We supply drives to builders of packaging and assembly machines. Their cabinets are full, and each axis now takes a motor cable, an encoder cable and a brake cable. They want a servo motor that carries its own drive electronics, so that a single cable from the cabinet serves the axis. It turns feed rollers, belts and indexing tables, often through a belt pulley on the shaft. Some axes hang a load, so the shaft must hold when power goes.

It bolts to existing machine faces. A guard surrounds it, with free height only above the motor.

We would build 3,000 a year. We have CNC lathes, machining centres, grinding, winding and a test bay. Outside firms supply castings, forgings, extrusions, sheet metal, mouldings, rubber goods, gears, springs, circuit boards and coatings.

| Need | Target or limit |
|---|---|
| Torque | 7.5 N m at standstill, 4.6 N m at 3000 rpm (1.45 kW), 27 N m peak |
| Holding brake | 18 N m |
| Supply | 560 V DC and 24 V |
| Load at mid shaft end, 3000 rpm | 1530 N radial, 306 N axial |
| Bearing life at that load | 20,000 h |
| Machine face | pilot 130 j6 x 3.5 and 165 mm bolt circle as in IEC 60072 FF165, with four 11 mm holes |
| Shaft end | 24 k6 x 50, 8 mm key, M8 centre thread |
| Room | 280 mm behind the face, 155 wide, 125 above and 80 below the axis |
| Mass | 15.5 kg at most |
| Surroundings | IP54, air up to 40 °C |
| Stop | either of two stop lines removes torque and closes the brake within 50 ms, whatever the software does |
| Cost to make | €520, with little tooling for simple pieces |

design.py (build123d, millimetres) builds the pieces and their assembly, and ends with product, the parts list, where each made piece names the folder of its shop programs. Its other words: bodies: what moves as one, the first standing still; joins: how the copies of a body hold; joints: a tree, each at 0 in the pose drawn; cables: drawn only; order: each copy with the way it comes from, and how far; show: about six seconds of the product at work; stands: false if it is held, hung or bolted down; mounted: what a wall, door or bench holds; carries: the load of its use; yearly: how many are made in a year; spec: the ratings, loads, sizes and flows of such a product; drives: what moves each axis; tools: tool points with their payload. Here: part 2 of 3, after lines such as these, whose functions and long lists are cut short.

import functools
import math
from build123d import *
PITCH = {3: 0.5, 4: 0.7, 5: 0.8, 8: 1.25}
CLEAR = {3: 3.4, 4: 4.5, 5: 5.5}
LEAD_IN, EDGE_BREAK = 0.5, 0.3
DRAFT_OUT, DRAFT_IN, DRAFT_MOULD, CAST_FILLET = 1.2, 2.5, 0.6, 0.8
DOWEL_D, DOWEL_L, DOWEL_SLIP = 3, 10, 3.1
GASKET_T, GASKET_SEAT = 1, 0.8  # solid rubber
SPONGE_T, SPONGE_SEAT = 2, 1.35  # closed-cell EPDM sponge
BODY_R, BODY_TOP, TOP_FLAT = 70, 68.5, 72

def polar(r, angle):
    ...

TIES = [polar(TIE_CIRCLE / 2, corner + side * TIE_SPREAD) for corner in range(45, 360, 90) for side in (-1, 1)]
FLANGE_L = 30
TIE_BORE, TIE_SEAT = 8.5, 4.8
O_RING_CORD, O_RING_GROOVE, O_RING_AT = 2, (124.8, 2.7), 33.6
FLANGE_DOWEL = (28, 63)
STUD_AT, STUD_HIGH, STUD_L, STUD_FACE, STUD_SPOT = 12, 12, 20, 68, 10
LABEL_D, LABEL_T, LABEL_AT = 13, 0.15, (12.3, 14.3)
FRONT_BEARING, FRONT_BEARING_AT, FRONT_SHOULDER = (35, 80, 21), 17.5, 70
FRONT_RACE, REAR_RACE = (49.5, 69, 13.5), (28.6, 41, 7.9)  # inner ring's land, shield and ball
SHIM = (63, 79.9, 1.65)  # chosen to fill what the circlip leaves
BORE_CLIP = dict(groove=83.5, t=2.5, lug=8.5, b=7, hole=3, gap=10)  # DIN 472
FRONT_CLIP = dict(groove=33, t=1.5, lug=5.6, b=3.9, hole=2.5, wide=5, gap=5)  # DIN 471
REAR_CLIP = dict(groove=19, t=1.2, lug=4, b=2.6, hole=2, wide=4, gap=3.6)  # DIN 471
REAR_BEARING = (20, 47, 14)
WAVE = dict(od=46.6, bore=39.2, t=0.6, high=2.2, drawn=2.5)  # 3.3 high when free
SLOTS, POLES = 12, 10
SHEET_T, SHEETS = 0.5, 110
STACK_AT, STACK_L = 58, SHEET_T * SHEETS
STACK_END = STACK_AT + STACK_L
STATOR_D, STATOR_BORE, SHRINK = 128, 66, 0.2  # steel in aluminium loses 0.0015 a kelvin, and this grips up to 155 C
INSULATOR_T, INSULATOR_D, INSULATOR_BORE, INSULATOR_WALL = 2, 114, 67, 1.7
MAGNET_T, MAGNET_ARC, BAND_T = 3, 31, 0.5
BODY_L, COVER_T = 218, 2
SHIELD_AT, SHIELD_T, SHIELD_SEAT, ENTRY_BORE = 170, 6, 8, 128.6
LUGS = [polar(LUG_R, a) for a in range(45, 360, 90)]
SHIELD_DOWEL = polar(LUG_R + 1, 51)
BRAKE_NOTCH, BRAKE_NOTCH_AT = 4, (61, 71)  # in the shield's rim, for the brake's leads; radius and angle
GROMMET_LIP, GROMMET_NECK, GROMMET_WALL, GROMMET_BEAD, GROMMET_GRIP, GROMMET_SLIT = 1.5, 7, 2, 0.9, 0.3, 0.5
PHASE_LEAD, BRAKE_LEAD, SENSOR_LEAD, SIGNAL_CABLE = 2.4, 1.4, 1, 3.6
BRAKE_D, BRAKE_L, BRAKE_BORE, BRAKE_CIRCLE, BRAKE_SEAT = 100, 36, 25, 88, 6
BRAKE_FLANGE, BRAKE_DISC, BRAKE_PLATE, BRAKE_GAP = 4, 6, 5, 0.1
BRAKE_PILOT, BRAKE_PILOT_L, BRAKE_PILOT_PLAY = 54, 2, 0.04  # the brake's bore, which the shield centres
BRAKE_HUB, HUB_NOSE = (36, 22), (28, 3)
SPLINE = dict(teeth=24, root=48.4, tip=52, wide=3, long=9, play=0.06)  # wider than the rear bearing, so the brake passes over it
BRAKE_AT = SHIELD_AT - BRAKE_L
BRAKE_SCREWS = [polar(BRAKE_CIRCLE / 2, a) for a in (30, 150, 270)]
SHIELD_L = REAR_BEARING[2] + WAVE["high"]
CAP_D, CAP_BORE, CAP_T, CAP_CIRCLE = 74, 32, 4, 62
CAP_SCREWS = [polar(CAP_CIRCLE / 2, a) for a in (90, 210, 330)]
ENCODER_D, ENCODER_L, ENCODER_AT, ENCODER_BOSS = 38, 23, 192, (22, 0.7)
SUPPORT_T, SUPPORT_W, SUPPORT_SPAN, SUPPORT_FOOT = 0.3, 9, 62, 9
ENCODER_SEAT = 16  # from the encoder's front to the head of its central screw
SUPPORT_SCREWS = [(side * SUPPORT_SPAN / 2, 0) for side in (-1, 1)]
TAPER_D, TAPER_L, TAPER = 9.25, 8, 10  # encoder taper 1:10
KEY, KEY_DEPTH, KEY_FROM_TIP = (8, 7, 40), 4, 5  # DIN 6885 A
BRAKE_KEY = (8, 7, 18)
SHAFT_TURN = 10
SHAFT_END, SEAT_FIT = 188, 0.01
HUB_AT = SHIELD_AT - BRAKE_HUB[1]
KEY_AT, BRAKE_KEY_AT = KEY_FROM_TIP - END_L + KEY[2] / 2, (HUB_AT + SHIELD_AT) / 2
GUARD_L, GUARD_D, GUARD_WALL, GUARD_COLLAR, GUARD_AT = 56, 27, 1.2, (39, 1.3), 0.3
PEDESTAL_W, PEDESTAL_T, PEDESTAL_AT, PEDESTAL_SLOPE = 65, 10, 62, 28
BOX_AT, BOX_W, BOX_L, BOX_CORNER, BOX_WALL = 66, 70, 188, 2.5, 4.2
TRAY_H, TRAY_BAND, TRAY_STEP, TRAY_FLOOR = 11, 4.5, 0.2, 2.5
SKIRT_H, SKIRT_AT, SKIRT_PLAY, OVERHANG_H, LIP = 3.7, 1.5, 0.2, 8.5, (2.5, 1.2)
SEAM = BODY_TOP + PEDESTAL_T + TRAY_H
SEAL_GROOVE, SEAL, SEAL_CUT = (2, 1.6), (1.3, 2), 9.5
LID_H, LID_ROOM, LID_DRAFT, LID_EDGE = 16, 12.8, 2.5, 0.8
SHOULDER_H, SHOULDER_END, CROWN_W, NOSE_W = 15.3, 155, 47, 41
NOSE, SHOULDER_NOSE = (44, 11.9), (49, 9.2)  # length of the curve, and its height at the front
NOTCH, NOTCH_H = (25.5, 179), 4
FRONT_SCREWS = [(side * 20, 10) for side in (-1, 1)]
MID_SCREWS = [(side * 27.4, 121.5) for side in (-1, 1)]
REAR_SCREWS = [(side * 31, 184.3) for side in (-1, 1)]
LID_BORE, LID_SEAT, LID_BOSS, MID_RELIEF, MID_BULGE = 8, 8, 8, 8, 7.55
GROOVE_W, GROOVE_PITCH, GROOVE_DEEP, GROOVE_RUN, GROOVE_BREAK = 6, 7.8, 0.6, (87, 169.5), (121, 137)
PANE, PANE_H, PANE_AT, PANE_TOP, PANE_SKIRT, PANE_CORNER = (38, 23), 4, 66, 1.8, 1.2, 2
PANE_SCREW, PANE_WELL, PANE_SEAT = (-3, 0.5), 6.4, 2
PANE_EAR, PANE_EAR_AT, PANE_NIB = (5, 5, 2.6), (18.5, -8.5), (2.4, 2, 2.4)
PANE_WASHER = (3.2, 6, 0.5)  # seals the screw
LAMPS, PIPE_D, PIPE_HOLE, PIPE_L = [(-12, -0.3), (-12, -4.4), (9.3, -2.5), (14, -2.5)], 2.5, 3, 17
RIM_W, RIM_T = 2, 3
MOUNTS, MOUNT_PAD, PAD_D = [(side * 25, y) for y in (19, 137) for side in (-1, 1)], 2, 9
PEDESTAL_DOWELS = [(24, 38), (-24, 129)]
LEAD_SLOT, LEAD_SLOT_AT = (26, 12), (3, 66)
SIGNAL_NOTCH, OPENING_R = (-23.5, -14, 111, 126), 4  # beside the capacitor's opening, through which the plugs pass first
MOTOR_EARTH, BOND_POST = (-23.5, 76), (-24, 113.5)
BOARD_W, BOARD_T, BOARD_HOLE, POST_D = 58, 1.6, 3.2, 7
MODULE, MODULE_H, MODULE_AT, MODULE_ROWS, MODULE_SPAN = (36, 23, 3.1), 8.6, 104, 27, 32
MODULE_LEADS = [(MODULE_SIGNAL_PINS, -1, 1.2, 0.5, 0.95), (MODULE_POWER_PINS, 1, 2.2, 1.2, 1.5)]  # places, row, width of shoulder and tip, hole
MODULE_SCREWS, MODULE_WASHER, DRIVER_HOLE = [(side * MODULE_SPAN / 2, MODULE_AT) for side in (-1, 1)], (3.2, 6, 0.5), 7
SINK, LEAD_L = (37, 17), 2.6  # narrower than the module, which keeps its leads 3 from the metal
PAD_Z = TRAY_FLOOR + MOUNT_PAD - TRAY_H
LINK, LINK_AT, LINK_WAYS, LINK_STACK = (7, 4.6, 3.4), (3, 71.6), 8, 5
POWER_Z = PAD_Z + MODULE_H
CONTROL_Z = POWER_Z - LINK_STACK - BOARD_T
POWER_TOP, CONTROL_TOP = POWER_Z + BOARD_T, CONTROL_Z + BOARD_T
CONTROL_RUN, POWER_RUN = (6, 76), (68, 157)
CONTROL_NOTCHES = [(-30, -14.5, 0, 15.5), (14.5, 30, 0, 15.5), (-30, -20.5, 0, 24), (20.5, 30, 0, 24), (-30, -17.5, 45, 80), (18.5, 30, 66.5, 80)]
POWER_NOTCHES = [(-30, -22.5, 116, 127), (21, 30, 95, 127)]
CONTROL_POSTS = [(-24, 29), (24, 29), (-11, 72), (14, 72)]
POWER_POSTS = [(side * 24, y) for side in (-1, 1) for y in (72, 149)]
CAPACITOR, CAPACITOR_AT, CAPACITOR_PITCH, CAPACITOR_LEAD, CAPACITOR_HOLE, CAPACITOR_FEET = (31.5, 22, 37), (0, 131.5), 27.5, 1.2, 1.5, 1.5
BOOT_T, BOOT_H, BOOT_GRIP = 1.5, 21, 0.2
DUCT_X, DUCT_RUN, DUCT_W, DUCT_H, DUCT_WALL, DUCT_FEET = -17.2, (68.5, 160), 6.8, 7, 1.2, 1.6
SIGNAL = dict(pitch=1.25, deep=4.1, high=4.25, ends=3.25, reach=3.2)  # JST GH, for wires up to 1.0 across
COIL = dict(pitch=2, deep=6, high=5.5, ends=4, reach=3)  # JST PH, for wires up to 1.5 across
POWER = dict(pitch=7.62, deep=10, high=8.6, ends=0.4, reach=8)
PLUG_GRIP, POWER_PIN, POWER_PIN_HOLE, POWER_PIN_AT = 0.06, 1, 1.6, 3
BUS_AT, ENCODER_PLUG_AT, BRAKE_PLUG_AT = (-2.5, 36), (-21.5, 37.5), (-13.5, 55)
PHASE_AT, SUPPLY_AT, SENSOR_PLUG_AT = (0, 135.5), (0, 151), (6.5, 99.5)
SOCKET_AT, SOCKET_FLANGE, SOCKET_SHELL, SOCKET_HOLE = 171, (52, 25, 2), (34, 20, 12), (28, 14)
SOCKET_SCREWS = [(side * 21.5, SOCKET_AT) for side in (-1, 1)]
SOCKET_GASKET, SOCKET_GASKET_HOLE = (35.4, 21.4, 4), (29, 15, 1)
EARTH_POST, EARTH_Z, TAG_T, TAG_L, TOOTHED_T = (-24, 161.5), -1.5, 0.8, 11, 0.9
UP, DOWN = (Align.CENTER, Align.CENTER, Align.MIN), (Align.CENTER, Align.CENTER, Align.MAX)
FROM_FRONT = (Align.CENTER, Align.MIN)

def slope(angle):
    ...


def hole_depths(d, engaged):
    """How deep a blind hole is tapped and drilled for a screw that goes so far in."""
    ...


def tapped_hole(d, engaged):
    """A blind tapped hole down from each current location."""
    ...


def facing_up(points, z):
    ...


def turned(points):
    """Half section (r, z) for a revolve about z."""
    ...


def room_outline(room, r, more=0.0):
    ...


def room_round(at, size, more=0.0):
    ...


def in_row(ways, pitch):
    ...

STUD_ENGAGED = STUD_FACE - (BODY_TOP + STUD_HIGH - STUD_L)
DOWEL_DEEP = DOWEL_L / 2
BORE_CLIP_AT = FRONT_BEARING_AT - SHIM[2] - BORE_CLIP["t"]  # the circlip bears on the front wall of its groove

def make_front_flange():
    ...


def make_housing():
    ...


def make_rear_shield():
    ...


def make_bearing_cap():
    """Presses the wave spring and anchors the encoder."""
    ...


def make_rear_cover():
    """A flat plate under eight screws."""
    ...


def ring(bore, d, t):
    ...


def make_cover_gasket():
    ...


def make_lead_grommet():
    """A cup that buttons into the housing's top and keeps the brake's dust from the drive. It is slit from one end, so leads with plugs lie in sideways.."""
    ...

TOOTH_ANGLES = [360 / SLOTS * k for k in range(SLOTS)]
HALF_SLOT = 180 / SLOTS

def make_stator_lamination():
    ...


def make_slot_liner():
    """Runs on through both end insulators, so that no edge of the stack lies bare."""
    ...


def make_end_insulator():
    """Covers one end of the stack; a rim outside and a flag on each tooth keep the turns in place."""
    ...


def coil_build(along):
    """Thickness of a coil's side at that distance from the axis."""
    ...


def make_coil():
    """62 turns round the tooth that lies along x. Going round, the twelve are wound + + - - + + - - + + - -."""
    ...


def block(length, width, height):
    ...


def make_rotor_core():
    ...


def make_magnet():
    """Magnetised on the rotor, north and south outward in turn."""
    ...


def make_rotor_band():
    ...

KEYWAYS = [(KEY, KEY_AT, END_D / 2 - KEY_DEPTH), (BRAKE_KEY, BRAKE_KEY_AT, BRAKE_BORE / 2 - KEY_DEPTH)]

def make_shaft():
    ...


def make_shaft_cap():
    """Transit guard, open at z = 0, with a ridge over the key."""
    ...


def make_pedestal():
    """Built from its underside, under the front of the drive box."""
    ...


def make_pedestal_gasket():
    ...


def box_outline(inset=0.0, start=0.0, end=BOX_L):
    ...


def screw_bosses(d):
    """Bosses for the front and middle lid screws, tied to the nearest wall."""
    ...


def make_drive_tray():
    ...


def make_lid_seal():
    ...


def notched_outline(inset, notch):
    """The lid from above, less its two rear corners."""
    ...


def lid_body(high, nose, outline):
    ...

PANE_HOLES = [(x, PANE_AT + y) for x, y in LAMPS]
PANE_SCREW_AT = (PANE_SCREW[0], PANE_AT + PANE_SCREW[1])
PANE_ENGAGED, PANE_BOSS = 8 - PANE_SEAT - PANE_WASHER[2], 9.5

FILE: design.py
@functools.cache
def lid_casting(stock=0.0):
    """The lid before its holes; stock lies on the rim."""
    lean = slope(LID_DRAFT)
    outline = notched_outline(0, (NOTCH[0] + NOTCH_H * lean, NOTCH[1] + NOTCH_H * lean))
    with BuildPart() as shoulders:
        add(lid_body(SHOULDER_H, SHOULDER_NOSE, outline))
        fillet([e for e in shoulders.edges() if e.bounding_box().min.Z > 1], LID_EDGE)
    with BuildPart() as crown:
        add(lid_body(LID_H, NOSE, outline))
        fillet([e for e in crown.edges() if e.bounding_box().min.Z > 1], LID_EDGE)
        with BuildSketch(Plane.XY.offset(LID_SEAT)):
            half = [(NOSE_W / 2, -2), (CROWN_W / 2, PANE_AT), (CROWN_W / 2, SHOULDER_END), (BOX_W, SHOULDER_END), (BOX_W, BOX_L + 2)]
            Polygon(*half, *[(-x, y) for x, y in half[::-1]], align=None)
            with Locations(*MID_SCREWS):
                Circle(MID_RELIEF, mode=Mode.SUBTRACT)
        extrude(amount=LID_H, taper=LID_DRAFT, mode=Mode.INTERSECT)
    with BuildPart() as lid:
        extrude(box_outline(), amount=NOTCH_H, taper=LID_DRAFT)
        if stock:
            extrude(box_outline(), amount=-stock)
        add(shoulders.part)
        add(crown.part)
        with Locations(*MID_SCREWS):
            Cone(MID_BULGE, MID_BULGE - SHOULDER_H * slope(DRAFT_OUT), SHOULDER_H, align=UP)
        # the room, with its bosses
        inner = notched_outline(BOX_WALL - 0.4, (NOTCH[0] - 3, NOTCH[1] - 3))
        with BuildPart(mode=Mode.PRIVATE) as room:
            add(lid_body(LID_ROOM, (SHOULDER_NOSE[0], SHOULDER_NOSE[1] - 2.5), inner))
            fillet([e for e in room.edges() if e.bounding_box().min.Z > 1], CAST_FILLET)
            if stock:
                extrude(inner, amount=-stock)
            extrude(Pos(0, 0, -stock) * screw_bosses(LID_BOSS), amount=LID_H, taper=-DRAFT_IN, mode=Mode.SUBTRACT)
            extrude(Pos(0, 0, LID_SEAT - 2) * screw_bosses(LID_BORE + 3.6), amount=LID_H, taper=-DRAFT_IN, mode=Mode.SUBTRACT)
            with Locations((*PANE_SCREW_AT, LID_H - PANE_BOSS)):
                Cone(POST_D / 2, POST_D / 2 + PANE_BOSS * slope(DRAFT_IN), PANE_BOSS, align=UP, mode=Mode.SUBTRACT)
        add(room.part, mode=Mode.SUBTRACT)
        # five cooling grooves, the inner three broken in the middle
        with BuildSketch(Plane.XY.offset(LID_H)):
            for k in range(-2, 3):
                for start, end in [GROOVE_RUN] if abs(k) == 2 else [(GROOVE_RUN[0], GROOVE_BREAK[0]), (GROOVE_BREAK[1], GROOVE_RUN[1])]:
                    with Locations((k * GROOVE_PITCH, start)):
                        Rectangle(GROOVE_W, end - start, align=FROM_FRONT)
        extrude(amount=-GROOVE_DEEP, taper=30, mode=Mode.SUBTRACT)
        with Locations(*facing_up(FRONT_SCREWS + MID_SCREWS, LID_SEAT)):
            Cone(LID_BORE / 2 - 0.2, LID_BORE / 2 - 0.2 + LID_H * slope(DRAFT_IN), LID_H, align=UP, mode=Mode.SUBTRACT)
    return lid.part


def make_drive_lid():
    with BuildPart() as lid:
        add(lid_casting())
        for points, d in ((FRONT_SCREWS + MID_SCREWS, CLEAR[3]), (PANE_HOLES, PIPE_HOLE)):
            with Locations(*points):
                Cylinder(d / 2, LID_H, align=UP, mode=Mode.SUBTRACT)
        with Locations(*REAR_SCREWS):
            Cylinder(CLEAR[3] / 2, NOTCH_H, align=UP, mode=Mode.SUBTRACT)
        with Locations((*PANE_SCREW_AT, LID_H)):
            tapped_hole(3, PANE_ENGAGED)
    return lid.part


def make_clear_cover():
    """Covers the lamps; four light pipes reach down to the control board."""
    room = PANE_H - PANE_TOP
    with BuildPart() as cover:
        with BuildSketch():
            RectangleRounded(*PANE, PANE_CORNER)
        extrude(amount=PANE_H, taper=DRAFT_IN)
        fillet(cover.edges().group_by(Axis.Z)[-1], 0.7)
        # two ears to lift it by, and a nib on the front
        for (*size, high), places in ((PANE_EAR, [PANE_EAR_AT, (-PANE_EAR_AT[0], -PANE_EAR_AT[1])]), (PANE_NIB, [(0, 0.5 - PANE[1] / 2)])):
            with BuildSketch():
                with Locations(*places):
                    RectangleRounded(*size, 0.8)
            extrude(amount=high)
        with BuildSketch():
            RectangleRounded(PANE[0] - 2 * PANE_SKIRT, PANE[1] - 2 * PANE_SKIRT, PANE_CORNER - 1)
        extrude(amount=room, taper=DRAFT_OUT, mode=Mode.SUBTRACT)
        with Locations(PANE_SCREW):
            Cone(PANE_WELL / 2 + 0.8, PANE_WELL / 2 + 1.1, room, align=UP)
        with Locations((*PANE_SCREW, PANE_SEAT)):
            Cone(PANE_WELL / 2 - 0.1, PANE_WELL / 2, PANE_H - PANE_SEAT, align=UP, mode=Mode.SUBTRACT)
            Cylinder(CLEAR[3] / 2, PANE_SEAT, align=DOWN, mode=Mode.SUBTRACT)
        with Locations(*facing_up(LAMPS, room)):
            Cone(PIPE_D / 2 - (PIPE_L + room) * slope(DRAFT_MOULD), PIPE_D / 2, PIPE_L + room, align=DOWN)
        with Locations(*facing_up(LAMPS, PANE_H)):
            Cone(PIPE_D / 2 + 0.3, PIPE_D / 2 - 0.5, 0.4, align=UP)
    return cover.part


RIM_OUTSIDE, RIM_INSIDE = ((*[size - 2 * (PANE_SKIRT + inset) - 0.3 for size in PANE], 1) for inset in (0, RIM_W))


def make_cover_rim():
    """Soft silicone sponge: about 10 N close the cover."""
    with BuildPart() as rim:
        with BuildSketch():
            RectangleRounded(*RIM_OUTSIDE)
            RectangleRounded(*RIM_INSIDE, mode=Mode.SUBTRACT)
        extrude(amount=RIM_T)
    return rim.part


# ================================================================ Electronics

def board(run, notches, holes):
    """A bare board, built from the middle of its front edge."""
    with BuildPart() as part:
        with BuildSketch() as outline:
            Rectangle(BOARD_W, run[1] - run[0], align=FROM_FRONT)
            for left, right, front, rear in notches:
                with Locations((left, front - run[0])):
                    Rectangle(right - left, rear - front, align=Align.MIN, mode=Mode.SUBTRACT)
            fillet(outline.vertices(), 1.5)
            for points, d in holes:
                with Locations(*[(x, y - run[0]) for x, y in points]):
                    Circle(d / 2, mode=Mode.SUBTRACT)
        extrude(amount=BOARD_T)
    return part.part


def make_control_board():
    return board(CONTROL_RUN, CONTROL_NOTCHES, [(CONTROL_POSTS, BOARD_HOLE)])


def make_power_board():
    module = [([(x, MODULE_AT + side * MODULE_ROWS / 2) for x in pins], hole) for pins, side, _, _, hole in MODULE_LEADS]
    rows = [([(x + across, y + back) for across in in_row(ways, pitch)], hole) for (x, y), ways, pitch, back, hole in (
        (PHASE_AT, 3, POWER["pitch"], POWER_PIN_AT, POWER_PIN_HOLE), (SUPPLY_AT, 2, POWER["pitch"], -POWER_PIN_AT, POWER_PIN_HOLE), (CAPACITOR_AT, 2, CAPACITOR_PITCH, 0, CAPACITOR_HOLE))]
    return board(POWER_RUN, POWER_NOTCHES, [(POWER_POSTS, BOARD_HOLE), (MODULE_SCREWS, DRIVER_HOLE), *module, *rows])


def make_power_module():
    """Six 1200 V switches with their gate drivers. The cooling face is z = 0, with a slot for a screw at each end; 24 formed leads rise to the board."""
    middle = MODULE[2] / 2
    with BuildPart() as module:
        with BuildSketch():
            Rectangle(*MODULE[:2])
            with Locations(*[(x, 0) for x in in_row(2, MODULE[0])]):
                SlotCenterToCenter(MODULE[0] - MODULE_SPAN, 3.3, mode=Mode.SUBTRACT)
        extrude(amount=MODULE[2])
        for pins, side, wide, tip, _ in MODULE_LEADS:
            with Locations(*[(x, side * MODULE_ROWS / 2, MODULE_H) for x in pins]):
                Box(wide, 0.5, MODULE_H - middle + 0.25, align=DOWN)
                Box(tip, 0.5, LEAD_L, align=UP)
            with Locations(*[(x, side * (MODULE_ROWS + MODULE[1]) / 4, middle) for x in pins]):
                Box(wide, (MODULE_ROWS - MODULE[1]) / 2, 0.5)
    return module.part


def capacitor_outline(more=0.0, r=1.5):
    return room_outline(room_round((0, 0), CAPACITOR, more), r)


def make_link_capacitor():
    """Hangs from the board on z = 0, clear of the pins that stand out under it."""
    with BuildPart() as capacitor:
        extrude(Pos(0, 0, -CAPACITOR_FEET) * capacitor_outline(), amount=-CAPACITOR[2])
        with GridLocations(CAPACITOR[0] - 3, CAPACITOR[1] - 3, 2, 2):
            Cylinder(1, CAPACITOR_FEET, align=DOWN)
        with Locations(*[(x, 0, -CAPACITOR_FEET) for x in in_row(2, CAPACITOR_PITCH)]):
            Cylinder(CAPACITOR_LEAD / 2, CAPACITOR_FEET + LEAD_L, align=UP)
    return capacitor.part


def make_capacitor_boot():
    """Steadies the capacitor's far end in the housing's opening, and insulates it there. Its mouth is z = 0."""
    with BuildPart() as boot:
        extrude(capacitor_outline(BOOT_T, OPENING_R + BOOT_GRIP), amount=-BOOT_H - BOOT_T)
        chamfer(boot.edges().group_by(Axis.Z)[0], 1)
        extrude(capacitor_outline(-BOOT_GRIP / 2), amount=-BOOT_H, mode=Mode.SUBTRACT)
    return boot.part


DUCT_SCREWS = POWER_POSTS[:2]


def make_cable_duct():
    """Carries the bus cable over the live side of the power board, as its second insulation; the lid closes it. Built from the underside of its floor."""
    with BuildPart() as duct:
        with BuildSketch():
            with Locations((DUCT_X, DUCT_RUN[0])):
                Rectangle(DUCT_W, DUCT_RUN[1] - DUCT_RUN[0], align=FROM_FRONT)
        extrude(amount=DUCT_H, taper=DRAFT_MOULD)
        with BuildSketch():
            for x, y in DUCT_SCREWS:
                with Locations((x, y)):
                    Circle(POST_D / 2 - 0.3)
                    Rectangle(DUCT_X - x, POST_D - 0.6, align=(Align.MIN, Align.CENTER))
        extrude(amount=DUCT_WALL, taper=DRAFT_MOULD)
        with BuildSketch(Plane.XZ.offset(1 - DUCT_RUN[0])) as trough:
            with Locations((DUCT_X, DUCT_WALL)):
                Trapezoid(DUCT_W - 2 * DUCT_WALL, DUCT_H, 90 + DRAFT_MOULD, align=FROM_FRONT)
            fillet(trough.vertices().group_by(Axis.Y)[0], 0.6)
        extrude(amount=DUCT_RUN[0] - DUCT_RUN[1] - 2, mode=Mode.SUBTRACT)
        with Locations(*DUCT_SCREWS):
            Cone(POST_D / 2 - 0.6, POST_D / 2 - 0.5, DUCT_FEET, align=DOWN)
            Cylinder(CLEAR[3] / 2, 2 * DUCT_FEET, mode=Mode.SUBTRACT)
    return duct.part


def plug_nose(width, deep, high, grip=0.0):
    """The part of a plug that enters its header, with a rib off centre that keys it."""
    with BuildPart() as nose:
        with Locations((0, deep / 2, high * 0.45)):
            Box(width - 2 + grip, deep * 0.7, high * 0.5, align=(Align.CENTER, Align.MAX, Align.CENTER))
        with Locations((width / 5, deep / 2, high * 0.7)):
            Box(1, deep * 0.7, high * 0.15, align=(Align.CENTER, Align.MAX, Align.MIN))
    return nose.part


def connector(ways, pitch, deep, high, ends, reach):
    """Right-angle header on z = 0, open toward +y, and its plug."""
    width = ways * pitch + ends
    with BuildPart() as socket:
        Box(width, deep, high, align=UP)
        add(plug_nose(width, deep, high), mode=Mode.SUBTRACT)
        if pitch == POWER["pitch"]:
            with Locations(*[(x, -POWER_PIN_AT) for x in in_row(ways, pitch)]):
                Box(POWER_PIN, POWER_PIN, LEAD_L, align=DOWN)
    with BuildPart() as plug:
        add(plug_nose(width, deep, high, PLUG_GRIP))
        with Locations((0, deep / 2, high * 0.55)):
            Box(width - 1, reach, high * 0.75, align=(Align.CENTER, Align.MIN, Align.CENTER))
    return socket.part, plug.part


def link_connector():
    """Header on the control board, and the plug under the power board that enters it as that board goes down."""
    (length, width, high), wall = LINK, 0.8
    with BuildPart() as socket:
        Box(*LINK, align=UP)
        with Locations((0, 0, wall)):
            Box(length - 2 * wall, width - 2 * wall, high, align=UP, mode=Mode.SUBTRACT)
    with BuildPart() as plug:
        with Locations((0, 0, LINK_STACK)):
            Box(length - 2 * wall + PLUG_GRIP, width - 2 * wall, LINK_STACK - wall - 0.3, align=DOWN)
        chamfer(plug.edges().group_by(Axis.Z)[0], LEAD_IN)
    return socket.part, plug.part


def socket_gasket_outline(play=0.0):
    with BuildSketch() as outline:
        RectangleRounded(SOCKET_GASKET[0] + play, SOCKET_GASKET[1] + play, SOCKET_GASKET[2])
        RectangleRounded(SOCKET_GASKET_HOLE[0] - play, SOCKET_GASKET_HOLE[1] - play, SOCKET_GASKET_HOLE[2], mode=Mode.SUBTRACT)
    return outline.sketch


def make_socket_gasket():
    with BuildPart() as gasket:
        extrude(socket_gasket_outline(), amount=GASKET_T)
    return gasket.part


def make_hybrid_socket():
    """Panel face on z = 0; the plug comes from below and latches on the two pins."""
    with BuildPart() as socket:
        with BuildSketch():
            RectangleRounded(*SOCKET_FLANGE[:2], 4)
            with Locations(*[(x, 0) for x, _ in SOCKET_SCREWS]):
                Circle(CLEAR[3] / 2, mode=Mode.SUBTRACT)
        extrude(amount=-SOCKET_FLANGE[2])
        extrude(socket_gasket_outline(0.8), amount=-GASKET_SEAT, mode=Mode.SUBTRACT)
        with BuildSketch(Plane.XY.offset(-SOCKET_FLANGE[2])):
            RectangleRounded(*SOCKET_SHELL[:2], 4)
            RectangleRounded(SOCKET_SHELL[0] - 3, SOCKET_SHELL[1] - 3, 2.5, mode=Mode.SUBTRACT)
            with Locations((-3.8, 4), (3.8, 4), (11.4, 4)):
                Circle(1.25)
            with Locations((0, -3.5)), GridLocations(3.5, 3.5, 6, 2):
                Circle(0.5)
        extrude(amount=SOCKET_FLANGE[2] - SOCKET_SHELL[2])
        with Locations(*[Location((0, side * (SOCKET_SHELL[1] / 2 + 0.5), 4 - SOCKET_SHELL[2]), (90, 0, 0)) for side in (-1, 1)]):
            Cylinder(1.5, 3)
        with BuildSketch():
            RectangleRounded(SOCKET_HOLE[0] - 0.6, SOCKET_HOLE[1] - 0.6, 2)
        extrude(amount=TRAY_FLOOR + 1)
    return socket.part


def make_ring_terminal():
    with BuildPart() as tag:
        with BuildSketch():
            Circle(3)
            Rectangle(7, 3.4, align=(Align.MIN, Align.CENTER))
            Circle(1.6, mode=Mode.SUBTRACT)
        extrude(amount=TAG_T)
        with Locations(Location((TAG_L - 2.5, 0, 1.8), (0, 90, 0))):
            Cylinder(1.8, 5)
    return tag.part


# ================================================================ Bought units and standard parts

def brake_screw_holes():
    with Locations(*BRAKE_SCREWS):
        Cylinder(CLEAR[5] / 2, BRAKE_L, align=UP, mode=Mode.SUBTRACT)


BRAKE_DISC_AT = BRAKE_L - BRAKE_FLANGE - BRAKE_GAP - BRAKE_DISC
BRAKE_PLATE_AT = BRAKE_DISC_AT - BRAKE_GAP - BRAKE_PLATE


def make_brake_body():
    """Coil body, three spacer sleeves and the friction flange; drawn released."""
    with BuildPart() as body:
        add(ring(BRAKE_PILOT, BRAKE_D, BRAKE_PLATE_AT))
        with Locations((0, 0, BRAKE_L - BRAKE_FLANGE)):
            add(ring(BRAKE_PILOT, BRAKE_D, BRAKE_FLANGE))
        with Locations(*BRAKE_SCREWS):
            Cylinder(4.5, BRAKE_L, align=UP)
            Cylinder(4.75, BRAKE_SEAT, align=UP, mode=Mode.SUBTRACT)
        brake_screw_holes()
    return body.part


def make_brake_plate():
    with BuildPart() as plate:
        add(ring(BRAKE_PILOT, BRAKE_D, BRAKE_PLATE))
        with Locations(*BRAKE_SCREWS):
            Cylinder(4.55, BRAKE_PLATE, align=UP, mode=Mode.SUBTRACT)
    return plate.part


def spline(teeth, root, tip, wide, more=0.0, **_):
    with BuildSketch() as outline:
        Circle(root / 2 + 2 * more)
        with PolarLocations(tip / 2 + 2 * more, teeth):
            Rectangle(tip - root, wide + more, align=(Align.MAX, Align.CENTER))
    return outline.sketch


def make_brake_disc():
    """Friction disc, which floats on the hub's teeth."""
    with BuildPart() as part:
        with BuildSketch():
            Circle(BRAKE_CIRCLE / 2 - 6)
            add(spline(**SPLINE, more=SPLINE["play"]), mode=Mode.SUBTRACT)
        extrude(amount=BRAKE_DISC)
    return part.part


def make_brake_hub():
    """Keyed hub. Its nose meets the rear bearing's inner ring, and a puller behind its teeth draws both off."""
    (d, length), (nose, nose_l), bore, tip = BRAKE_HUB, HUB_NOSE, BRAKE_BORE / 2, SPLINE["tip"] / 2 + 0.1
    start, end = length - nose_l - SPLINE["long"], length - nose_l
    with BuildPart() as hub:
        extrude(spline(**SPLINE), amount=length)
        revolve(turned([(bore + LEAD_IN, 0), (d / 2, 0), (d / 2, start), (tip, start), (tip, end - 1), (SPLINE["root"] / 2 - 0.3, end), (nose / 2, end), (nose / 2, length),
                        (bore, length), (bore, LEAD_IN)]), Axis.Z, mode=Mode.INTERSECT)
        Box(BRAKE_KEY[0] + 0.04, bore + 3.3, length, align=(Align.CENTER, Align.MIN, Align.MIN), mode=Mode.SUBTRACT)
    return hub.part


CAP_BACK = SHIELD_AT + SHIELD_L + CAP_T


def make_encoder_body():
    with BuildPart() as body:
        Cylinder(ENCODER_D / 2, ENCODER_L, align=UP)
        Cylinder(ENCODER_BOSS[0] / 2, ENCODER_BOSS[1], align=DOWN)
        Cylinder(6.05, 2 * ENCODER_L, mode=Mode.SUBTRACT)
        with Locations((0, 0, 3)):
            Cylinder(8.05, 10, align=UP, mode=Mode.SUBTRACT)
    return body.part


def make_encoder_support():
    """Riveted to the encoder's boss, with its feet on z = 0. Two free arms hold the torque and give 0.7 each way along the shaft, at about 35 N/mm."""
    lift, knee = ENCODER_AT - ENCODER_BOSS[1] - SUPPORT_T - CAP_BACK, (SUPPORT_SPAN - SUPPORT_FOOT) / 2
    half = [(knee + SUPPORT_FOOT, 0), (knee, 0), (knee - lift, lift)]
    with BuildPart() as leaf:
        with BuildSketch(Plane.XZ):
            under = [*half, *[(-x, z) for x, z in half[::-1]]]
            Polygon(*[(x, z + SUPPORT_T) for x, z in under], *under[::-1], align=None)
        extrude(amount=SUPPORT_W / 2, both=True)
        with Locations((0, 0, lift)):
            Cylinder(ENCODER_BOSS[0] / 2, SUPPORT_T, align=UP)
            Cylinder(6.5, SUPPORT_T, align=UP, mode=Mode.SUBTRACT)
        with Locations(*SUPPORT_SCREWS):
            Cylinder(1.6, SUPPORT_T, align=UP, mode=Mode.SUBTRACT)
    return leaf.part


def make_encoder_shaft():
    mouth, seated = SHAFT_END - ENCODER_AT, TAPER_L - 1
    with BuildPart() as part:
        revolve(turned([(2.15, mouth - seated), ((TAPER_D - seated / TAPER) / 2, mouth - seated), (TAPER_D / 2, mouth), (TAPER_D / 2, 0), (6, 0), (6, 3.05), (8, 3.05), (8, 12.95), (6, 12.95),
                        (6, ENCODER_L - 1), (3.8, ENCODER_L - 1), (3.8, ENCODER_SEAT), (2.15, ENCODER_SEAT)]), Axis.Z)
    return part.part


def bearing_rings(bore, d, width, land, shield, ball):
    """Inner ring with its eight balls, and outer ring with its raceway and two shields."""
    a, b, c, edge, pitch = bore / 2, land / 2, d / 2, 0.5, (bore + d) / 4
    with BuildPart() as inner:
        revolve(turned([(a + edge, 0), (b, 0), (b, width), (a + edge, width), (a, width - edge), (a, edge)]), Axis.Z)
        with Locations((0, 0, width / 2)), PolarLocations(pitch, 8), Locations(Rot(0, 90, 0)):
            Sphere(ball / 2)
    with BuildPart() as outer:
        revolve(turned([(b + 0.05, 0.6), (shield / 2, 0.6), (shield / 2, 0), (c - edge, 0), (c, edge), (c, width - edge), (c - edge, width), (shield / 2, width), (shield / 2, width - 0.6),
                        (b + 0.05, width - 0.6), (b + 0.05, width - 1.4), (shield / 2 - 1.5, width - 1.4), (shield / 2 - 1.5, 1.4), (b + 0.05, 1.4)]), Axis.Z)
        with Locations((0, 0, width / 2)):
            Torus(pitch, ball / 2 + 0.02, mode=Mode.SUBTRACT)
    return inner.part, outer.part


def shaft_circlip(groove, t, lug, b, hole, wide, gap):
    inner, across = groove / 2, gap / 2 + wide / 2
    with BuildPart() as clip:
        with BuildSketch() as flat:
            with Locations((0, 0.2 * b)):
                Circle(inner + 0.8 * b)
            with Locations((-across, -0.6 * inner), (across, -0.6 * inner)):
                Rectangle(wide, inner + lug, align=(Align.CENTER, Align.MAX))
            Circle(inner + lug, mode=Mode.INTERSECT)
            Circle(inner, mode=Mode.SUBTRACT)
            Rectangle(gap, inner + 2 * lug, align=(Align.CENTER, Align.MAX), mode=Mode.SUBTRACT)
            fillet(flat.vertices(), 0.15 * b)
            down = math.sqrt((inner + lug - hole) ** 2 - across**2)
            with Locations((-across, -down), (across, -down)):
                Circle(hole / 2, mode=Mode.SUBTRACT)
        extrude(amount=t)
    return clip.part


def bore_circlip(groove, t, lug, b, hole, gap):
    outer = groove / 2
    reach, across = outer - lug + hole, gap / 2 + hole
    turn = math.asin(across / reach)
    with BuildPart() as clip:
        with BuildSketch() as flat:
            Circle(outer + b)
            with Locations((0, -0.2 * b)):
                Circle(outer - 0.8 * b, mode=Mode.SUBTRACT)
            with Locations(Location((0, 0, 0), (0, 0, math.degrees(turn)))):
                with Locations((-gap / 4, -outer)):
                    Rectangle(2 * hole + gap / 2, 2 * lug)
            mirror(about=Plane.YZ)
            Circle(outer, mode=Mode.INTERSECT)
            Rectangle(gap, 2 * outer, align=(Align.CENTER, Align.MAX), mode=Mode.SUBTRACT)
            fillet(flat.vertices(), 0.2 * b)
            with Locations(*[(side * across, -reach * math.cos(turn)) for side in (-1, 1)]):
                Circle(hole / 2, mode=Mode.SUBTRACT)
        extrude(amount=t)
    return clip.part


def make_wave_spring():
    wave = (WAVE["drawn"] - WAVE["t"]) / 2
    rims = [Edge.make_spline([(*polar(d / 2, a), wave + wave * math.cos(math.radians(3 * a))) for a in range(0, 360, 10)], periodic=True) for d in (WAVE["bore"], WAVE["od"])]
    with BuildPart() as spring:
        extrude(Face.make_surface_from_curves(*rims), amount=WAVE["t"], dir=(0, 0, 1))
    return spring.part


def make_o_ring():
    """124 x 2, stretched into its groove and squeezed by the housing's bore."""
    with BuildPart() as seal:
        Torus((O_RING_GROOVE[0] + STATOR_D) / 4, O_RING_CORD / 2)
    return seal.part


def parallel_key(width, height, length):
    with BuildPart() as key:
        with BuildSketch():
            SlotOverall(length, width)
        extrude(amount=height)
        chamfer(key.edges().group_by(Axis.Z)[-1], 0.3)
    return key.part


def hexagon(across_flats, z, deep, mode):
    with BuildSketch(Plane.XY.offset(z)) as outline:
        RegularPolygon(across_flats / 2, 6, major_radius=False)
    extrude(outline.sketch, amount=deep, mode=mode)


def shank(d, length):
    tip = 0.12 * d
    return [(0, -length), (d / 2 - tip, -length), (d / 2, tip - length), (d / 2, 0)]


def cap_screw(d, length):
    """ISO 4762."""
    head, key = {4: (7, 3), 5: (8.5, 4)}[d]
    with BuildPart() as screw:
        revolve(turned([*shank(d, length), (head / 2, 0), (head / 2, 0.9 * d), (0.45 * head, d), (0, d)]), Axis.Z)
        hexagon(key, d, -0.55 * d, Mode.SUBTRACT)
    return screw.part


def domed_screw(d, length, head, rim, high, flat):
    with BuildPart() as screw:
        with BuildSketch(Plane.XZ):
            with BuildLine():
                Polyline((flat / 2, high), (0, high), *shank(d, length), (head / 2, 0), (head / 2, rim))
                SagittaArc((flat / 2, high), (head / 2, rim), 0.25)
            make_face()
        revolve(axis=Axis.Z)
    return screw.part


def button_screw(length):
    """ISO 7380 M4."""
    with BuildPart() as screw:
        add(domed_screw(4, length, 7.6, 0.35, 2.2, 3.1))
        hexagon(2.5, 2.2, -1.4, Mode.SUBTRACT)
    return screw.part


def pan_screw(length):
    """ISO 7045 M3."""
    with BuildPart() as screw:
        add(domed_screw(3, length, 5.6, 1, 2.4, 3.2))
        with Locations((0, 0, 2.4)), PolarLocations(0, 2, angular_range=180):
            Box(3, 0.7, 1.4, align=DOWN, mode=Mode.SUBTRACT)
    return screw.part


def make_earth_stud():
    """ISO 4026 M4."""
    with BuildPart() as screw:
        revolve(turned([*shank(4, STUD_L), (0, 0)]), Axis.Z)
        hexagon(2, 0, -2.5, Mode.SUBTRACT)
    return screw.part


NUT_H, WASHER_T, SEAL_WASHER_T = 3.2, 0.8, 0.5


def make_nut():
    """ISO 4032 M4."""
    with BuildPart() as nut:
        hexagon(7, 0, NUT_H, Mode.ADD)
        revolve(turned([(2, 0), (3.5, 0), (4.2, 0.5), (4.2, NUT_H - 0.5), (3.5, NUT_H), (2, NUT_H)]), Axis.Z, mode=Mode.INTERSECT)
    return nut.part


def toothed_washer(bore, d, teeth):
    """DIN 6798 A, as tightened."""
    with BuildPart() as washer:
        add(ring(bore, d, TOOTHED_T))
        with PolarLocations(d / 2, teeth):
            Box((d - bore) / 2, 0.7, TOOTHED_T, align=UP, mode=Mode.SUBTRACT)
    return washer.part


def disc(d, t, edge=0.0):
    with BuildPart() as part:
        Cylinder(d / 2, t, align=UP)
        if edge:
            chamfer(part.edges().filter_by(GeomType.CIRCLE), edge)
    return part.part


# ================================================================ Assembly

MOTOR = Plane(origin=(0, 0, BODY_R), x_dir=(-1, 0, 0), z_dir=(0, 1, 0)).location
BOX = Pos(0, BOX_AT, BODY_R + SEAM)
TOP_Z = BODY_R + BODY_TOP
FORWARD, UPSIDE_DOWN = Rot(180, 0, 0), Rot(0, 180, 0)
ON_TOP = Plane(origin=(0, 0, 0), x_dir=(0, 0, 1), z_dir=(0, 1, 0)).location
THERMISTOR, THERMISTOR_COIL, THERMISTOR_R = (6, 3, 1.5), 120, 45


def motor(station, at=(0, 0), turn=0):
    return MOTOR * Pos(*at, station) * Rot(0, 0, turn)


def rotor(station, at=(0, 0), turn=0):
    return MOTOR * Rot(0, 0, SHAFT_TURN) * Pos(*at, station) * Rot(0, 0, turn)


def box(at=(0, 0), z=0):
    return BOX * Pos(*at, z)


def housing_top(at=(0, 0), z=0):
    return Pos(at[0], BOX_AT + at[1], TOP_Z + z)


def stud(high):
    return Pos(0, STUD_AT, BODY_R + STUD_FACE + high)

PLUGS = {  # place, ways, kind
    "Bus": (box(BUS_AT, CONTROL_TOP), 14, SIGNAL),
    "Encoder": (box(ENCODER_PLUG_AT, CONTROL_TOP), 8, SIGNAL),
    "Brake": (box(BRAKE_PLUG_AT, CONTROL_TOP) * Rot(0, 0, 90), 2, COIL),
    "Thermistor": (box(SENSOR_PLUG_AT, POWER_TOP) * Rot(0, 0, -90), 2, SIGNAL),
    "Phase": (box(PHASE_AT, POWER_TOP) * Rot(0, 0, 180), 3, POWER),
    "Supply": (box(SUPPLY_AT, POWER_TOP), 2, POWER)}
EARTHS = [box(EARTH_POST, EARTH_Z), housing_top(MOTOR_EARTH) * Rot(0, 0, 90), box(BOND_POST, PAD_Z) * Rot(0, 0, -90)]  # the supply's lead, and both ends of the motor's

if __name__ == "__main__":
    lamination = make_stator_lamination()
    liner, insulator, coil, magnet = make_slot_liner(), make_end_insulator(), make_coil(), make_magnet()
    front_inner, front_outer = bearing_rings(*FRONT_BEARING, *FRONT_RACE)
    rear_inner, rear_outer = bearing_rings(*REAR_BEARING, *REAR_RACE)
    dowel, gasket, nut, washer, seal_washer = disc(DOWEL_D, DOWEL_L, 0.3), make_pedestal_gasket(), make_nut(), ring(4.3, 9, WASHER_T), ring(3.2, 7, SEAL_WASHER_T)
    tie_screw, shield_screw, cap_screw_m4, mount_screw, brake_screw = cap_screw(4, 35), cap_screw(4, 14), cap_screw(4, 10), cap_screw(4, 20), cap_screw(5, 40)
    cover_screw, pan = button_screw(10), {length: pan_screw(length) for length in (4, 6, 8, 10, 14)}
    tag, lock_washer, module_washer = make_ring_terminal(), toothed_washer(3.2, 6, 9), ring(*MODULE_WASHER)
    headers, plugs = ({name: place * connector(ways, **kind)[half] for name, (place, ways, kind) in PLUGS.items()} for half in (0, 1))
    link_header, link_plug = link_connector()
    coil_end = STACK_END + INSULATOR_T + coil_build(THERMISTOR_R)
    label = MOTOR * Pos(0, BODY_TOP, 0) * Rot(DRAFT_OUT, 0, 0) * Pos(LABEL_AT[0], 0, LABEL_AT[1]) * ON_TOP
    assembly = Compound(children=[
        motor(FLANGE_L) * make_housing(),  # Housing-1
        motor(0) * make_front_flange(),  # Front flange-1
        motor(O_RING_AT) * make_o_ring(),  # O-ring-1
        *[motor(TIE_SEAT, at) * FORWARD * tie_screw for at in TIES],  # Flange screw
        motor(FLANGE_L - DOWEL_DEEP, FLANGE_DOWEL) * dowel,  # Dowel-1
        motor(SHIELD_AT - DOWEL_DEEP, SHIELD_DOWEL) * dowel,  # Dowel-2
        *[housing_top(at, -DOWEL_DEEP) * dowel for at in PEDESTAL_DOWELS],  # Dowel
        *[motor(STACK_AT + k * SHEET_T) * lamination for k in range(SHEETS)],  # Stator lamination
        *[motor(STACK_AT - INSULATOR_T, turn=a + HALF_SLOT) * liner for a in TOOTH_ANGLES],  # Slot liner
        motor(STACK_AT) * FORWARD * insulator,  # End insulator-1
        motor(STACK_END) * insulator,  # End insulator-2
        *[motor(STACK_AT + STACK_L / 2, turn=a) * coil for a in TOOTH_ANGLES],  # Coil
        motor(coil_end, polar(THERMISTOR_R, THERMISTOR_COIL), THERMISTOR_COIL) * Rot(0, -HALF_SLOT, 0) * block(*THERMISTOR),  # Thermistor-1
        rotor(0) * make_shaft(),  # Shaft-1
        rotor(STACK_AT) * make_rotor_core(),  # Rotor core-1
        *[rotor(STACK_AT, turn=360 / POLES * k - MAGNET_ARC / 2) * magnet for k in range(POLES)],  # Magnet
        motor(STACK_AT) * make_rotor_band(),  # Rotor band-1
        rotor(KEY_AT, (0, KEYWAYS[0][2])) * ON_TOP * parallel_key(*KEY),  # Shaft key-1
        rotor(BRAKE_KEY_AT, (0, KEYWAYS[1][2])) * ON_TOP * parallel_key(*BRAKE_KEY),  # Brake key-1
        rotor(-GUARD_AT) * UPSIDE_DOWN * make_shaft_cap(),  # Shaft cap-1
        motor(FRONT_BEARING_AT) * front_inner,  # Front bearing inner ring-1
        motor(FRONT_BEARING_AT) * front_outer,  # Front bearing outer ring-1
        motor(FRONT_BEARING_AT - SHIM[2]) * ring(*SHIM),  # Shim ring-1
        motor(BORE_CLIP_AT, turn=60) * bore_circlip(**BORE_CLIP),  # Bore circlip-1
        motor(FRONT_BEARING_AT - FRONT_CLIP["t"], turn=117) * shaft_circlip(**FRONT_CLIP),  # Front circlip-1
        motor(BRAKE_AT) * make_brake_body(),  # Brake body-1
        motor(BRAKE_AT + BRAKE_PLATE_AT) * make_brake_plate(),  # Brake plate-1
        rotor(BRAKE_AT + BRAKE_DISC_AT) * make_brake_disc(),  # Brake disc-1
        rotor(HUB_AT) * make_brake_hub(),  # Brake hub-1
        *[motor(BRAKE_AT + BRAKE_SEAT, at) * FORWARD * brake_screw for at in BRAKE_SCREWS],  # Brake screw
        motor(SHIELD_AT) * make_rear_shield(),  # Rear shield-1
        *[motor(SHIELD_AT + SHIELD_T, at) * shield_screw for at in LUGS],  # Shield screw
        motor(SHIELD_AT) * rear_inner,  # Rear bearing inner ring-1
        motor(SHIELD_AT) * rear_outer,  # Rear bearing outer ring-1
        motor(SHIELD_AT + REAR_BEARING[2]) * shaft_circlip(**REAR_CLIP),  # Rear circlip-1
        motor(SHIELD_AT + REAR_BEARING[2]) * make_wave_spring(),  # Wave spring-1
        motor(SHIELD_AT + SHIELD_L) * make_bearing_cap(),  # Bearing cap-1
        *[motor(CAP_BACK, at) * cap_screw_m4 for at in CAP_SCREWS],  # Cap screw
        motor(ENCODER_AT) * make_encoder_body(),  # Encoder body-1
        motor(CAP_BACK) * make_encoder_support(),  # Encoder support-1
        motor(ENCODER_AT) * make_encoder_shaft(),  # Encoder shaft-1
        motor(ENCODER_AT + ENCODER_SEAT) * tie_screw,  # Encoder screw-1
        *[motor(CAP_BACK + SUPPORT_T, at) * pan[4] for at in SUPPORT_SCREWS],  # Support screw
        motor(BODY_L - COVER_T - SPONGE_SEAT) * make_cover_gasket(),  # Cover gasket-1
        motor(BODY_L - COVER_T) * make_rear_cover(),  # Rear cover-1
        *[motor(BODY_L, at) * cover_screw for at in TIES],  # Cover screw
        Pos(0, STUD_AT, TOP_Z + STUD_HIGH) * make_earth_stud(),  # Earth stud-1
        stud(0) * toothed_washer(4.3, 8, 11),  # Toothed washer-1
        stud(TOOTHED_T) * Rot(0, 0, 10) * nut,  # Earth nut-1
        *[stud(TOOTHED_T + NUT_H + k * WASHER_T) * washer for k in range(2)],  # Earth washer
        stud(TOOTHED_T + NUT_H + 2 * WASHER_T) * Rot(0, 0, 45) * nut,  # Earth nut-2
        label * disc(LABEL_D, LABEL_T),  # Earth label-1
        housing_top(LEAD_SLOT_AT) * make_lead_grommet(),  # Lead grommet-1
        housing_top() * make_pedestal(),  # Pedestal-1
        *[housing_top(z=z) * gasket for z in (SPONGE_SEAT - SPONGE_T, PEDESTAL_T - SPONGE_SEAT)],  # Pedestal gasket
        box() * make_drive_tray(),  # Drive tray-1
        *[box(at, PAD_Z) * mount_screw for at in MOUNTS],  # Drive screw
        box((0, SOCKET_AT), -OVERHANG_H) * make_hybrid_socket(),  # Hybrid socket-1
        box((0, SOCKET_AT), -OVERHANG_H - GASKET_SEAT) * make_socket_gasket(),  # Socket gasket-1
        *[box(at, -OVERHANG_H - SOCKET_FLANGE[2]) * FORWARD * pan[6] for at in SOCKET_SCREWS],  # Socket screw
        *[place * tag for place in EARTHS],  # Ring terminal
        *[place * Pos(0, 0, TAG_T) * lock_washer for place in EARTHS],  # Earth lock washer
        *[place * Pos(0, 0, TAG_T + TOOTHED_T) * pan[6] for place in EARTHS],  # Earth screw
        box((0, CONTROL_RUN[0]), CONTROL_Z) * make_control_board(),  # Control board-1
        box((0, POWER_RUN[0]), POWER_Z) * make_power_board(),  # Power board-1
        *[box(at, top) * pan[6] for posts, top in ((CONTROL_POSTS, CONTROL_TOP), (POWER_POSTS[2:], POWER_TOP)) for at in posts],  # Board screw
        box((0, MODULE_AT), PAD_Z) * make_power_module(),  # Power module-1
        *[box(at, PAD_Z + MODULE[2]) * module_washer for at in MODULE_SCREWS],  # Module washer
        *[box(at, PAD_Z + MODULE[2] + MODULE_WASHER[2]) * pan[8] for at in MODULE_SCREWS],  # Module screw
        box(CAPACITOR_AT, POWER_Z) * make_link_capacitor(),  # Link capacitor-1
        box(CAPACITOR_AT, POWER_Z - CAPACITOR_FEET - CAPACITOR[2] + BOOT_H) * make_capacitor_boot(),  # Capacitor boot-1
        box(z=POWER_TOP + DUCT_FEET) * make_cable_duct(),  # Cable duct-1
        *[box(at, POWER_TOP + DUCT_FEET + DUCT_WALL) * pan[10] for at in DUCT_SCREWS],  # Duct screw
        box(LINK_AT, CONTROL_TOP) * link_header,  # Link header-1
        box(LINK_AT, CONTROL_TOP) * link_plug,  # Link plug-1
        headers["Bus"],  # Bus header-1
        plugs["Bus"],  # Bus plug-1
        headers["Encoder"],  # Encoder header-1
        plugs["Encoder"],  # Encoder plug-1
        headers["Brake"],  # Brake header-1
        plugs["Brake"],  # Brake plug-1
        headers["Thermistor"],  # Thermistor header-1
        plugs["Thermistor"],  # Thermistor plug-1
        headers["Phase"],  # Phase header-1
        plugs["Phase"],  # Phase plug-1
        headers["Supply"],  # Supply header-1
        plugs["Supply"],  # Supply plug-1
        box(z=-SEAL_GROOVE[1]) * make_lid_seal(),  # Lid seal-1
        box() * make_drive_lid(),  # Drive lid-1
        *[box(at, LID_SEAT) * seal_washer for at in FRONT_SCREWS + MID_SCREWS],  # Sealing washer
        *[box(at, LID_SEAT + SEAL_WASHER_T) * pan[14] for at in FRONT_SCREWS + MID_SCREWS],  # Lid screw
        *[box(at, NOTCH_H) * pan[10] for at in REAR_SCREWS],  # Rear lid screw
        box((0, PANE_AT), LID_H + PANE_H - PANE_TOP - RIM_T) * make_cover_rim(),  # Cover rim-1
        box((0, PANE_AT), LID_H) * make_clear_cover(),  # Clear cover-1
        box(PANE_SCREW_AT, LID_H + PANE_SEAT) * ring(*PANE_WASHER),  # Clear cover washer-1
        box(PANE_SCREW_AT, LID_H + PANE_SEAT + PANE_WASHER[2]) * pan[8],  # Clear cover screw-1
    ])


# ================================================================ Product

def copies(name, count=1):
    return [f"{name}-{k + 1}" for k in range(count)]


def made(folder, material, finish, **more):
    return {"folder": folder, "material": material, "finish": finish, **more}


def bought(name, material, finish, grams, **more):
    return {"bought": name, "material": material, "finish": finish, "grams": grams, **more}


def put(names, way=None, travel=30, **more):
    return {"put": [names] if isinstance(names, str) else names, **({"from": way, "travel": travel} if way else {}), **more}


def radial(angle):
    """The way out from the axis at that angle of the motor's section."""
    x, y = polar(1, angle)
    return [-x, 0, y]


def spot(r, angle, station):
    x, _, z = radial(angle)
    return [r * x, station, BODY_R + r * z]


def in_box(x, y, z):
    return [x, BOX_AT + y, BODY_R + SEAM + z]


def plug_back(name, across=0.0):
    """Where a lead leaves that plug, and the way in which it leaves."""
    place, _, kind = PLUGS[name]
    at, beyond = ((place * Pos(across, kind["deep"] / 2 + kind["reach"] + more, kind["high"] * 0.55)).position for more in (0, 1))
    return list(at), list(beyond - at)


def into(name, across=0.0):
    at, way = plug_back(name, across)
    return at, [-v for v in way]


def cable(d, finish, *points):
    return {"d": d, "finish": finish, "through": [["frame", at, way] for at, way in points]}


FRONT, REAR, ABOVE, BELOW, LEFT, RIGHT = [0, -1, 0], [0, 1, 0], [0, 0, 1], [0, 0, -1], [-1, 0, 0], [1, 0, 0]
MOTOR_TOP, LEADS_Z, RISER_X = BODY_TOP - SEAM, -15.5, 25.5  # in the box's heights: the motor's top, and the leads in the pedestal; where they rise beside the module


def coil_end_at(r, angle):
    return spot(r, angle, STACK_END + INSULATOR_T + coil_build(r))


def coil_link(first, second, r, station):
    """A sleeved wire from one coil's end, round behind the coils, to another's."""
    a, b = TOOTH_ANGLES[first], TOOTH_ANGLES[first] + (second - first) % SLOTS * 2 * HALF_SLOT
    between = [a + HALF_SLOT + k * 2 * HALF_SLOT for k in range(round((b - a) / (2 * HALF_SLOT)))]
    return cable(1.4, "beige plastic", (coil_end_at(r, a + 3), REAR), *[(spot(r, angle, station), radial(angle + 90)) for angle in between], (coil_end_at(r, b - 3), FRONT))


def through_grommet(across):
    x, y = LEAD_SLOT_AT[0] + across, LEAD_SLOT_AT[1]
    return (in_box(x, y, MOTOR_TOP - 13), ABOVE), (in_box(x, y, MOTOR_TOP + GROMMET_LIP), ABOVE), (in_box(x, y + 7.5, LEADS_Z + 3), REAR)


def round_module(x, y, z, r):
    """From the pedestal, where it runs at x, round the module's end at y, and in over the power board at z."""
    across = [x + r, RISER_X - r] if RISER_X - x > 2 * r + 1 else [x + r]
    return ((in_box(x, y - r, LEADS_Z), REAR), *[(in_box(at, y, LEADS_Z), RIGHT) for at in across], (in_box(RISER_X, y, LEADS_Z + r), ABOVE),
            (in_box(RISER_X, y, z - r), ABOVE), (in_box(RISER_X - r, y, z), LEFT))


def phase_lead(coil, side, finish):
    """From a coil round to the top, up through the slot, and on to the phase plug."""
    across, angle, station, r = side * POWER["pitch"], TOOTH_ANGLES[coil], BOX_AT + LEAD_SLOT_AT[1], 3.1 * PHASE_LEAD
    y, z, pole = MODULE_AT + 4 - 3 * side, POWER_TOP + 0.55 * POWER["high"], PHASE_AT[0] - across
    round_to_top = [(spot(46, angle - 22 * side, station - 2), radial(angle - 112 * side)), (spot(46, angle - 36 * side, station - 1), radial(angle - 126 * side))] if side else []
    return cable(PHASE_LEAD, finish, (coil_end_at(46, angle), REAR), *round_to_top, *through_grommet(across), *round_module(LEAD_SLOT_AT[0] + across, y, z, r),
                 (in_box(pole, y + 10 - side, z), REAR), into("Phase", across))


def sensor_lead(side):
    """From the thermistor to the live side of the power board, beside the phases."""
    across, pole, start = side * POWER["pitch"] / 2, side * SIGNAL["pitch"] / 2, STACK_END + INSULATOR_T + coil_build(THERMISTOR_R) + THERMISTOR[2]
    return cable(SENSOR_LEAD, "white plastic", (spot(THERMISTOR_R - side, THERMISTOR_COIL, start), REAR),
                 (in_box(LEAD_SLOT_AT[0] + 10, LEAD_SLOT_AT[1] - 2 - side, MOTOR_TOP - 28 + side), LEFT),
                 *through_grommet(across), (in_box(LEAD_SLOT_AT[0] + across, SENSOR_PLUG_AT[1] - 16, LEADS_Z - 3), REAR), (in_box(RISER_X - 7, SENSOR_PLUG_AT[1] - pole, LEADS_Z - 3), RIGHT),
                 (in_box(RISER_X, SENSOR_PLUG_AT[1] - pole, LEADS_Z + 4), ABOVE), (in_box(RISER_X, SENSOR_PLUG_AT[1] - pole, POWER_Z), ABOVE), into("Thermistor", pole))


def brake_lead(side, finish):
    """Back through the shield's notch, up beside the capacitor, and forward in the pedestal's signal room."""
    angle, pole = BRAKE_NOTCH_AT[1] - 0.7 * side, side * COIL["pitch"] / 2
    (x, _, low), y, run = spot(BRAKE_NOTCH_AT[0], angle, 0), BRAKE_PLUG_AT[1] + pole, in_box(0, 0, LEADS_Z)[2]
    turn, r = BOX_AT + SIGNAL_NOTCH[2], (run - low) / 2
    return cable(BRAKE_LEAD, finish, (spot(BRAKE_D / 2, angle, BRAKE_AT + 12), radial(angle)), ([x, BRAKE_AT + 22, low], REAR), ([x, turn, low], REAR), ([x, turn + r, low + r], ABOVE),
                 ([x, turn, run], FRONT), (in_box(x, MOTOR_EARTH[1] - 4, LEADS_Z), FRONT), (in_box(-25.5, y + 5, LEADS_Z + 1 + pole), FRONT), (in_box(-25.5, y, LEADS_Z + 6 + pole), ABOVE),
                 (in_box(-25.5, y, CONTROL_TOP - 2), ABOVE), into("Brake", pole))


def encoder_cable():
    """Round the capacitor's foot, up through the notch, and forward in the pedestal's signal room."""
    x, r = SIGNAL_NOTCH[1] - 2.4, 3.1 * SIGNAL_CABLE
    y, z = SIGNAL_NOTCH[2] + 4.5, LEADS_Z - r
    return cable(SIGNAL_CABLE, "black plastic", (spot(ENCODER_D / 2, 65, BOX_AT + y + 2 * r), radial(65)), (in_box(x + 4, y + 2 * r, z - 8 - 2 * r), radial(80)), (in_box(x + 1, y + r, z - 8 - r), FRONT),
                 (in_box(x, y, z - 8), ABOVE), (in_box(x, y, z), ABOVE), (in_box(x, y - r, LEADS_Z), FRONT), (in_box(x, MOTOR_EARTH[1] - 6, LEADS_Z), FRONT), into("Encoder"))


def from_tag(place):
    at, beyond = ((place * Pos(TAG_L + more, 0, 1.8)).position for more in (0, 1))
    return list(at), list(beyond - at)


def to_tag(place):
    at, way = from_tag(place)
    return at, [-v for v in way]


def from_socket(x, y):
    return in_box(x, SOCKET_AT + y, TRAY_FLOOR + 1 - OVERHANG_H), ABOVE


BRAKE = "spring-applied servo holding brake 18 N m, 24 V 24 W, 100 x 36, with friction flange, pilot 54"
ENCODER = "absolute multiturn encoder 38 x 23, 128 sine periods, 4096 turns, 8 V, taper shaft 9.25, with spring support"
BEARING_6307, BEARING_6204 = "deep groove ball bearing 6307-2Z, 35 x 80 x 21", "deep groove ball bearing 6204-2Z, 20 x 47 x 14"
LAMINATIONS = copies("Stator lamination", SHEETS)
MAGNETS, COILS, LINERS = copies("Magnet", POLES), copies("Coil", SLOTS), copies("Slot liner", SLOTS)
THREAD_LOCKED = [("Encoder screw", 1, "Shaft-1"), ("Support screw", 2, "Bearing cap-1"), ("Brake screw", 3, "Rear shield-1"), ("Cap screw", 3, "Rear shield-1"),
                 ("Shield screw", 4, "Housing-1"), ("Flange screw", 8, "Housing-1"), ("Drive screw", 4, "Housing-1"), ("Board screw", 6, "Drive tray-1"),
                 ("Duct screw", 2, "Drive tray-1"), ("Module screw", 2, "Drive tray-1")]
CONTROL_HEADERS, POWER_HEADERS = ([f"{name} header-1" for name in names] for names in (("Bus", "Encoder", "Brake", "Link"), ("Phase", "Supply", "Thermistor")))


def earth_point(k):
    return [put(f"{name}-{k}", ABOVE) for name in ("Ring terminal", "Earth lock washer", "Earth screw")]


def plug_in(name):
    """Down behind its header, then into it."""
    kind, (_, way) = PLUGS[name][2], plug_back(name)
    return put(f"{name} plug-1", path=[[round(v * 0.8 * kind["deep"], 1) for v in way], [0, 0, 20]])


product = {
    "name": "Integrated servo motor 140, 7.5 N m, with brake",
    "yearly": 3000,
    "pieces": {
        "Housing": made("housing", "aluminium 6063-T6", "#16161f paint"),
        "Front flange": made("front_flange", "aluminium A356", "aluminium",
                             threads=[{"male": False, "d": 4, "pitch": PITCH[4], "from": [0, STUD_FACE, STUD_AT], "to": [0, STUD_FACE - hole_depths(4, STUD_ENGAGED)[0], STUD_AT]}]),
        "Rear shield": made("rear_shield", "aluminium A380", "aluminium"),
        "Bearing cap": made("bearing_cap", "mild steel S235", "zinc steel"),
        "Rear cover": made("rear_cover", "aluminium 5052-H32", "#16161f paint"),
        "Cover gasket": made("cover_gasket", "foam", "black rubber"),
        "Stator lamination": made("stator_lamination", "electrical steel M400-50A", "steel"),
        "End insulator": made("end_insulator", "PBT-GF30 V0", "#e6e0cf plastic"),
        "Shaft": made("shaft", "steel C45", "steel"),
        "Rotor core": made("rotor_core", "steel C45", "steel"),
        "Shaft cap": made("shaft_cap", "LDPE", "#e6e63c plastic", flexible=True),
        "Lead grommet": made("lead_grommet", "silicone", "black rubber"),
        "Capacitor boot": made("capacitor_boot", "silicone", "black rubber"),
        "Pedestal": made("pedestal", "aluminium 6063-T6", "#2b2b35 paint"),
        "Pedestal gasket": made("pedestal_gasket", "foam", "black rubber"),
        "Drive tray": made("drive_tray", "aluminium A380", "#2a2c36 paint"),
        "Drive lid": made("drive_lid", "aluminium A380", "#9b9ba0 paint"),
        "Lid seal": made("lid_seal", "rubber NBR", "black rubber"),
        "Socket gasket": made("socket_gasket", "rubber NBR", "black rubber"),
        "Clear cover": made("clear_cover", "PC", "clear"),
        "Cover rim": made("cover_rim", "foam", "#6fae5c plastic"),
        "Cable duct": made("cable_duct", "PBT-GF30 V0", "#e6e0cf plastic"),
        "Control board": made("control_board", "FR4", "green"),
        "Power board": made("power_board", "FR4", "green"),
        "Coil": bought("enamelled copper winding wire 1.0, class F, 62 turns", "copper", "copper", 76),
        "Slot liner": bought("slot liner, aramid paper 0.3, creased", "aramid paper", "#efe6c8 plastic", 1, flexible=True),
        "Thermistor": bought("PTC thermistor 130 C for motor windings", "ceramic in a sleeve", "blue plastic", 0.3),
        "Magnet": bought("NdFeB arc magnet N38UH, 55 x 3, 31 degrees, nickel-plated", "NdFeB", "nickel", 20.4),
        "Rotor band": bought("aramid banding tape with epoxy, wound 0.5 thick", "fabric", "#8a7a2e plastic", 7.5),  # cures to a hard sleeve
        "Shaft key": bought("parallel key DIN6885 A 8 x 7 x 40, steel C45", "steel C45", "bright steel", 16.8),
        "Brake key": bought("parallel key DIN6885 A 8 x 7 x 18, steel C45", "steel C45", "bright steel", 7.1),
        "Front bearing inner ring": bought(BEARING_6307, "bearing steel 100Cr6", "bright steel", 210),
        "Front bearing outer ring": bought(BEARING_6307, "bearing steel 100Cr6", "#b5b09a steel", 260),
        "Rear bearing inner ring": bought(BEARING_6204, "bearing steel 100Cr6", "bright steel", 48),
        "Rear bearing outer ring": bought(BEARING_6204, "bearing steel 100Cr6", "bright steel", 62),
        "Shim ring": bought("shim ring 63 x 80, steel, DIN 988, chosen to fit in steps of 0.05, about 1.65", "steel strip, cold rolled", "steel", 24),
        "Bore circlip": bought("bore circlip DIN 472 80 x 2.5, groove 83.5 x 2.65", "spring steel", "blackened spring steel", 24.4),
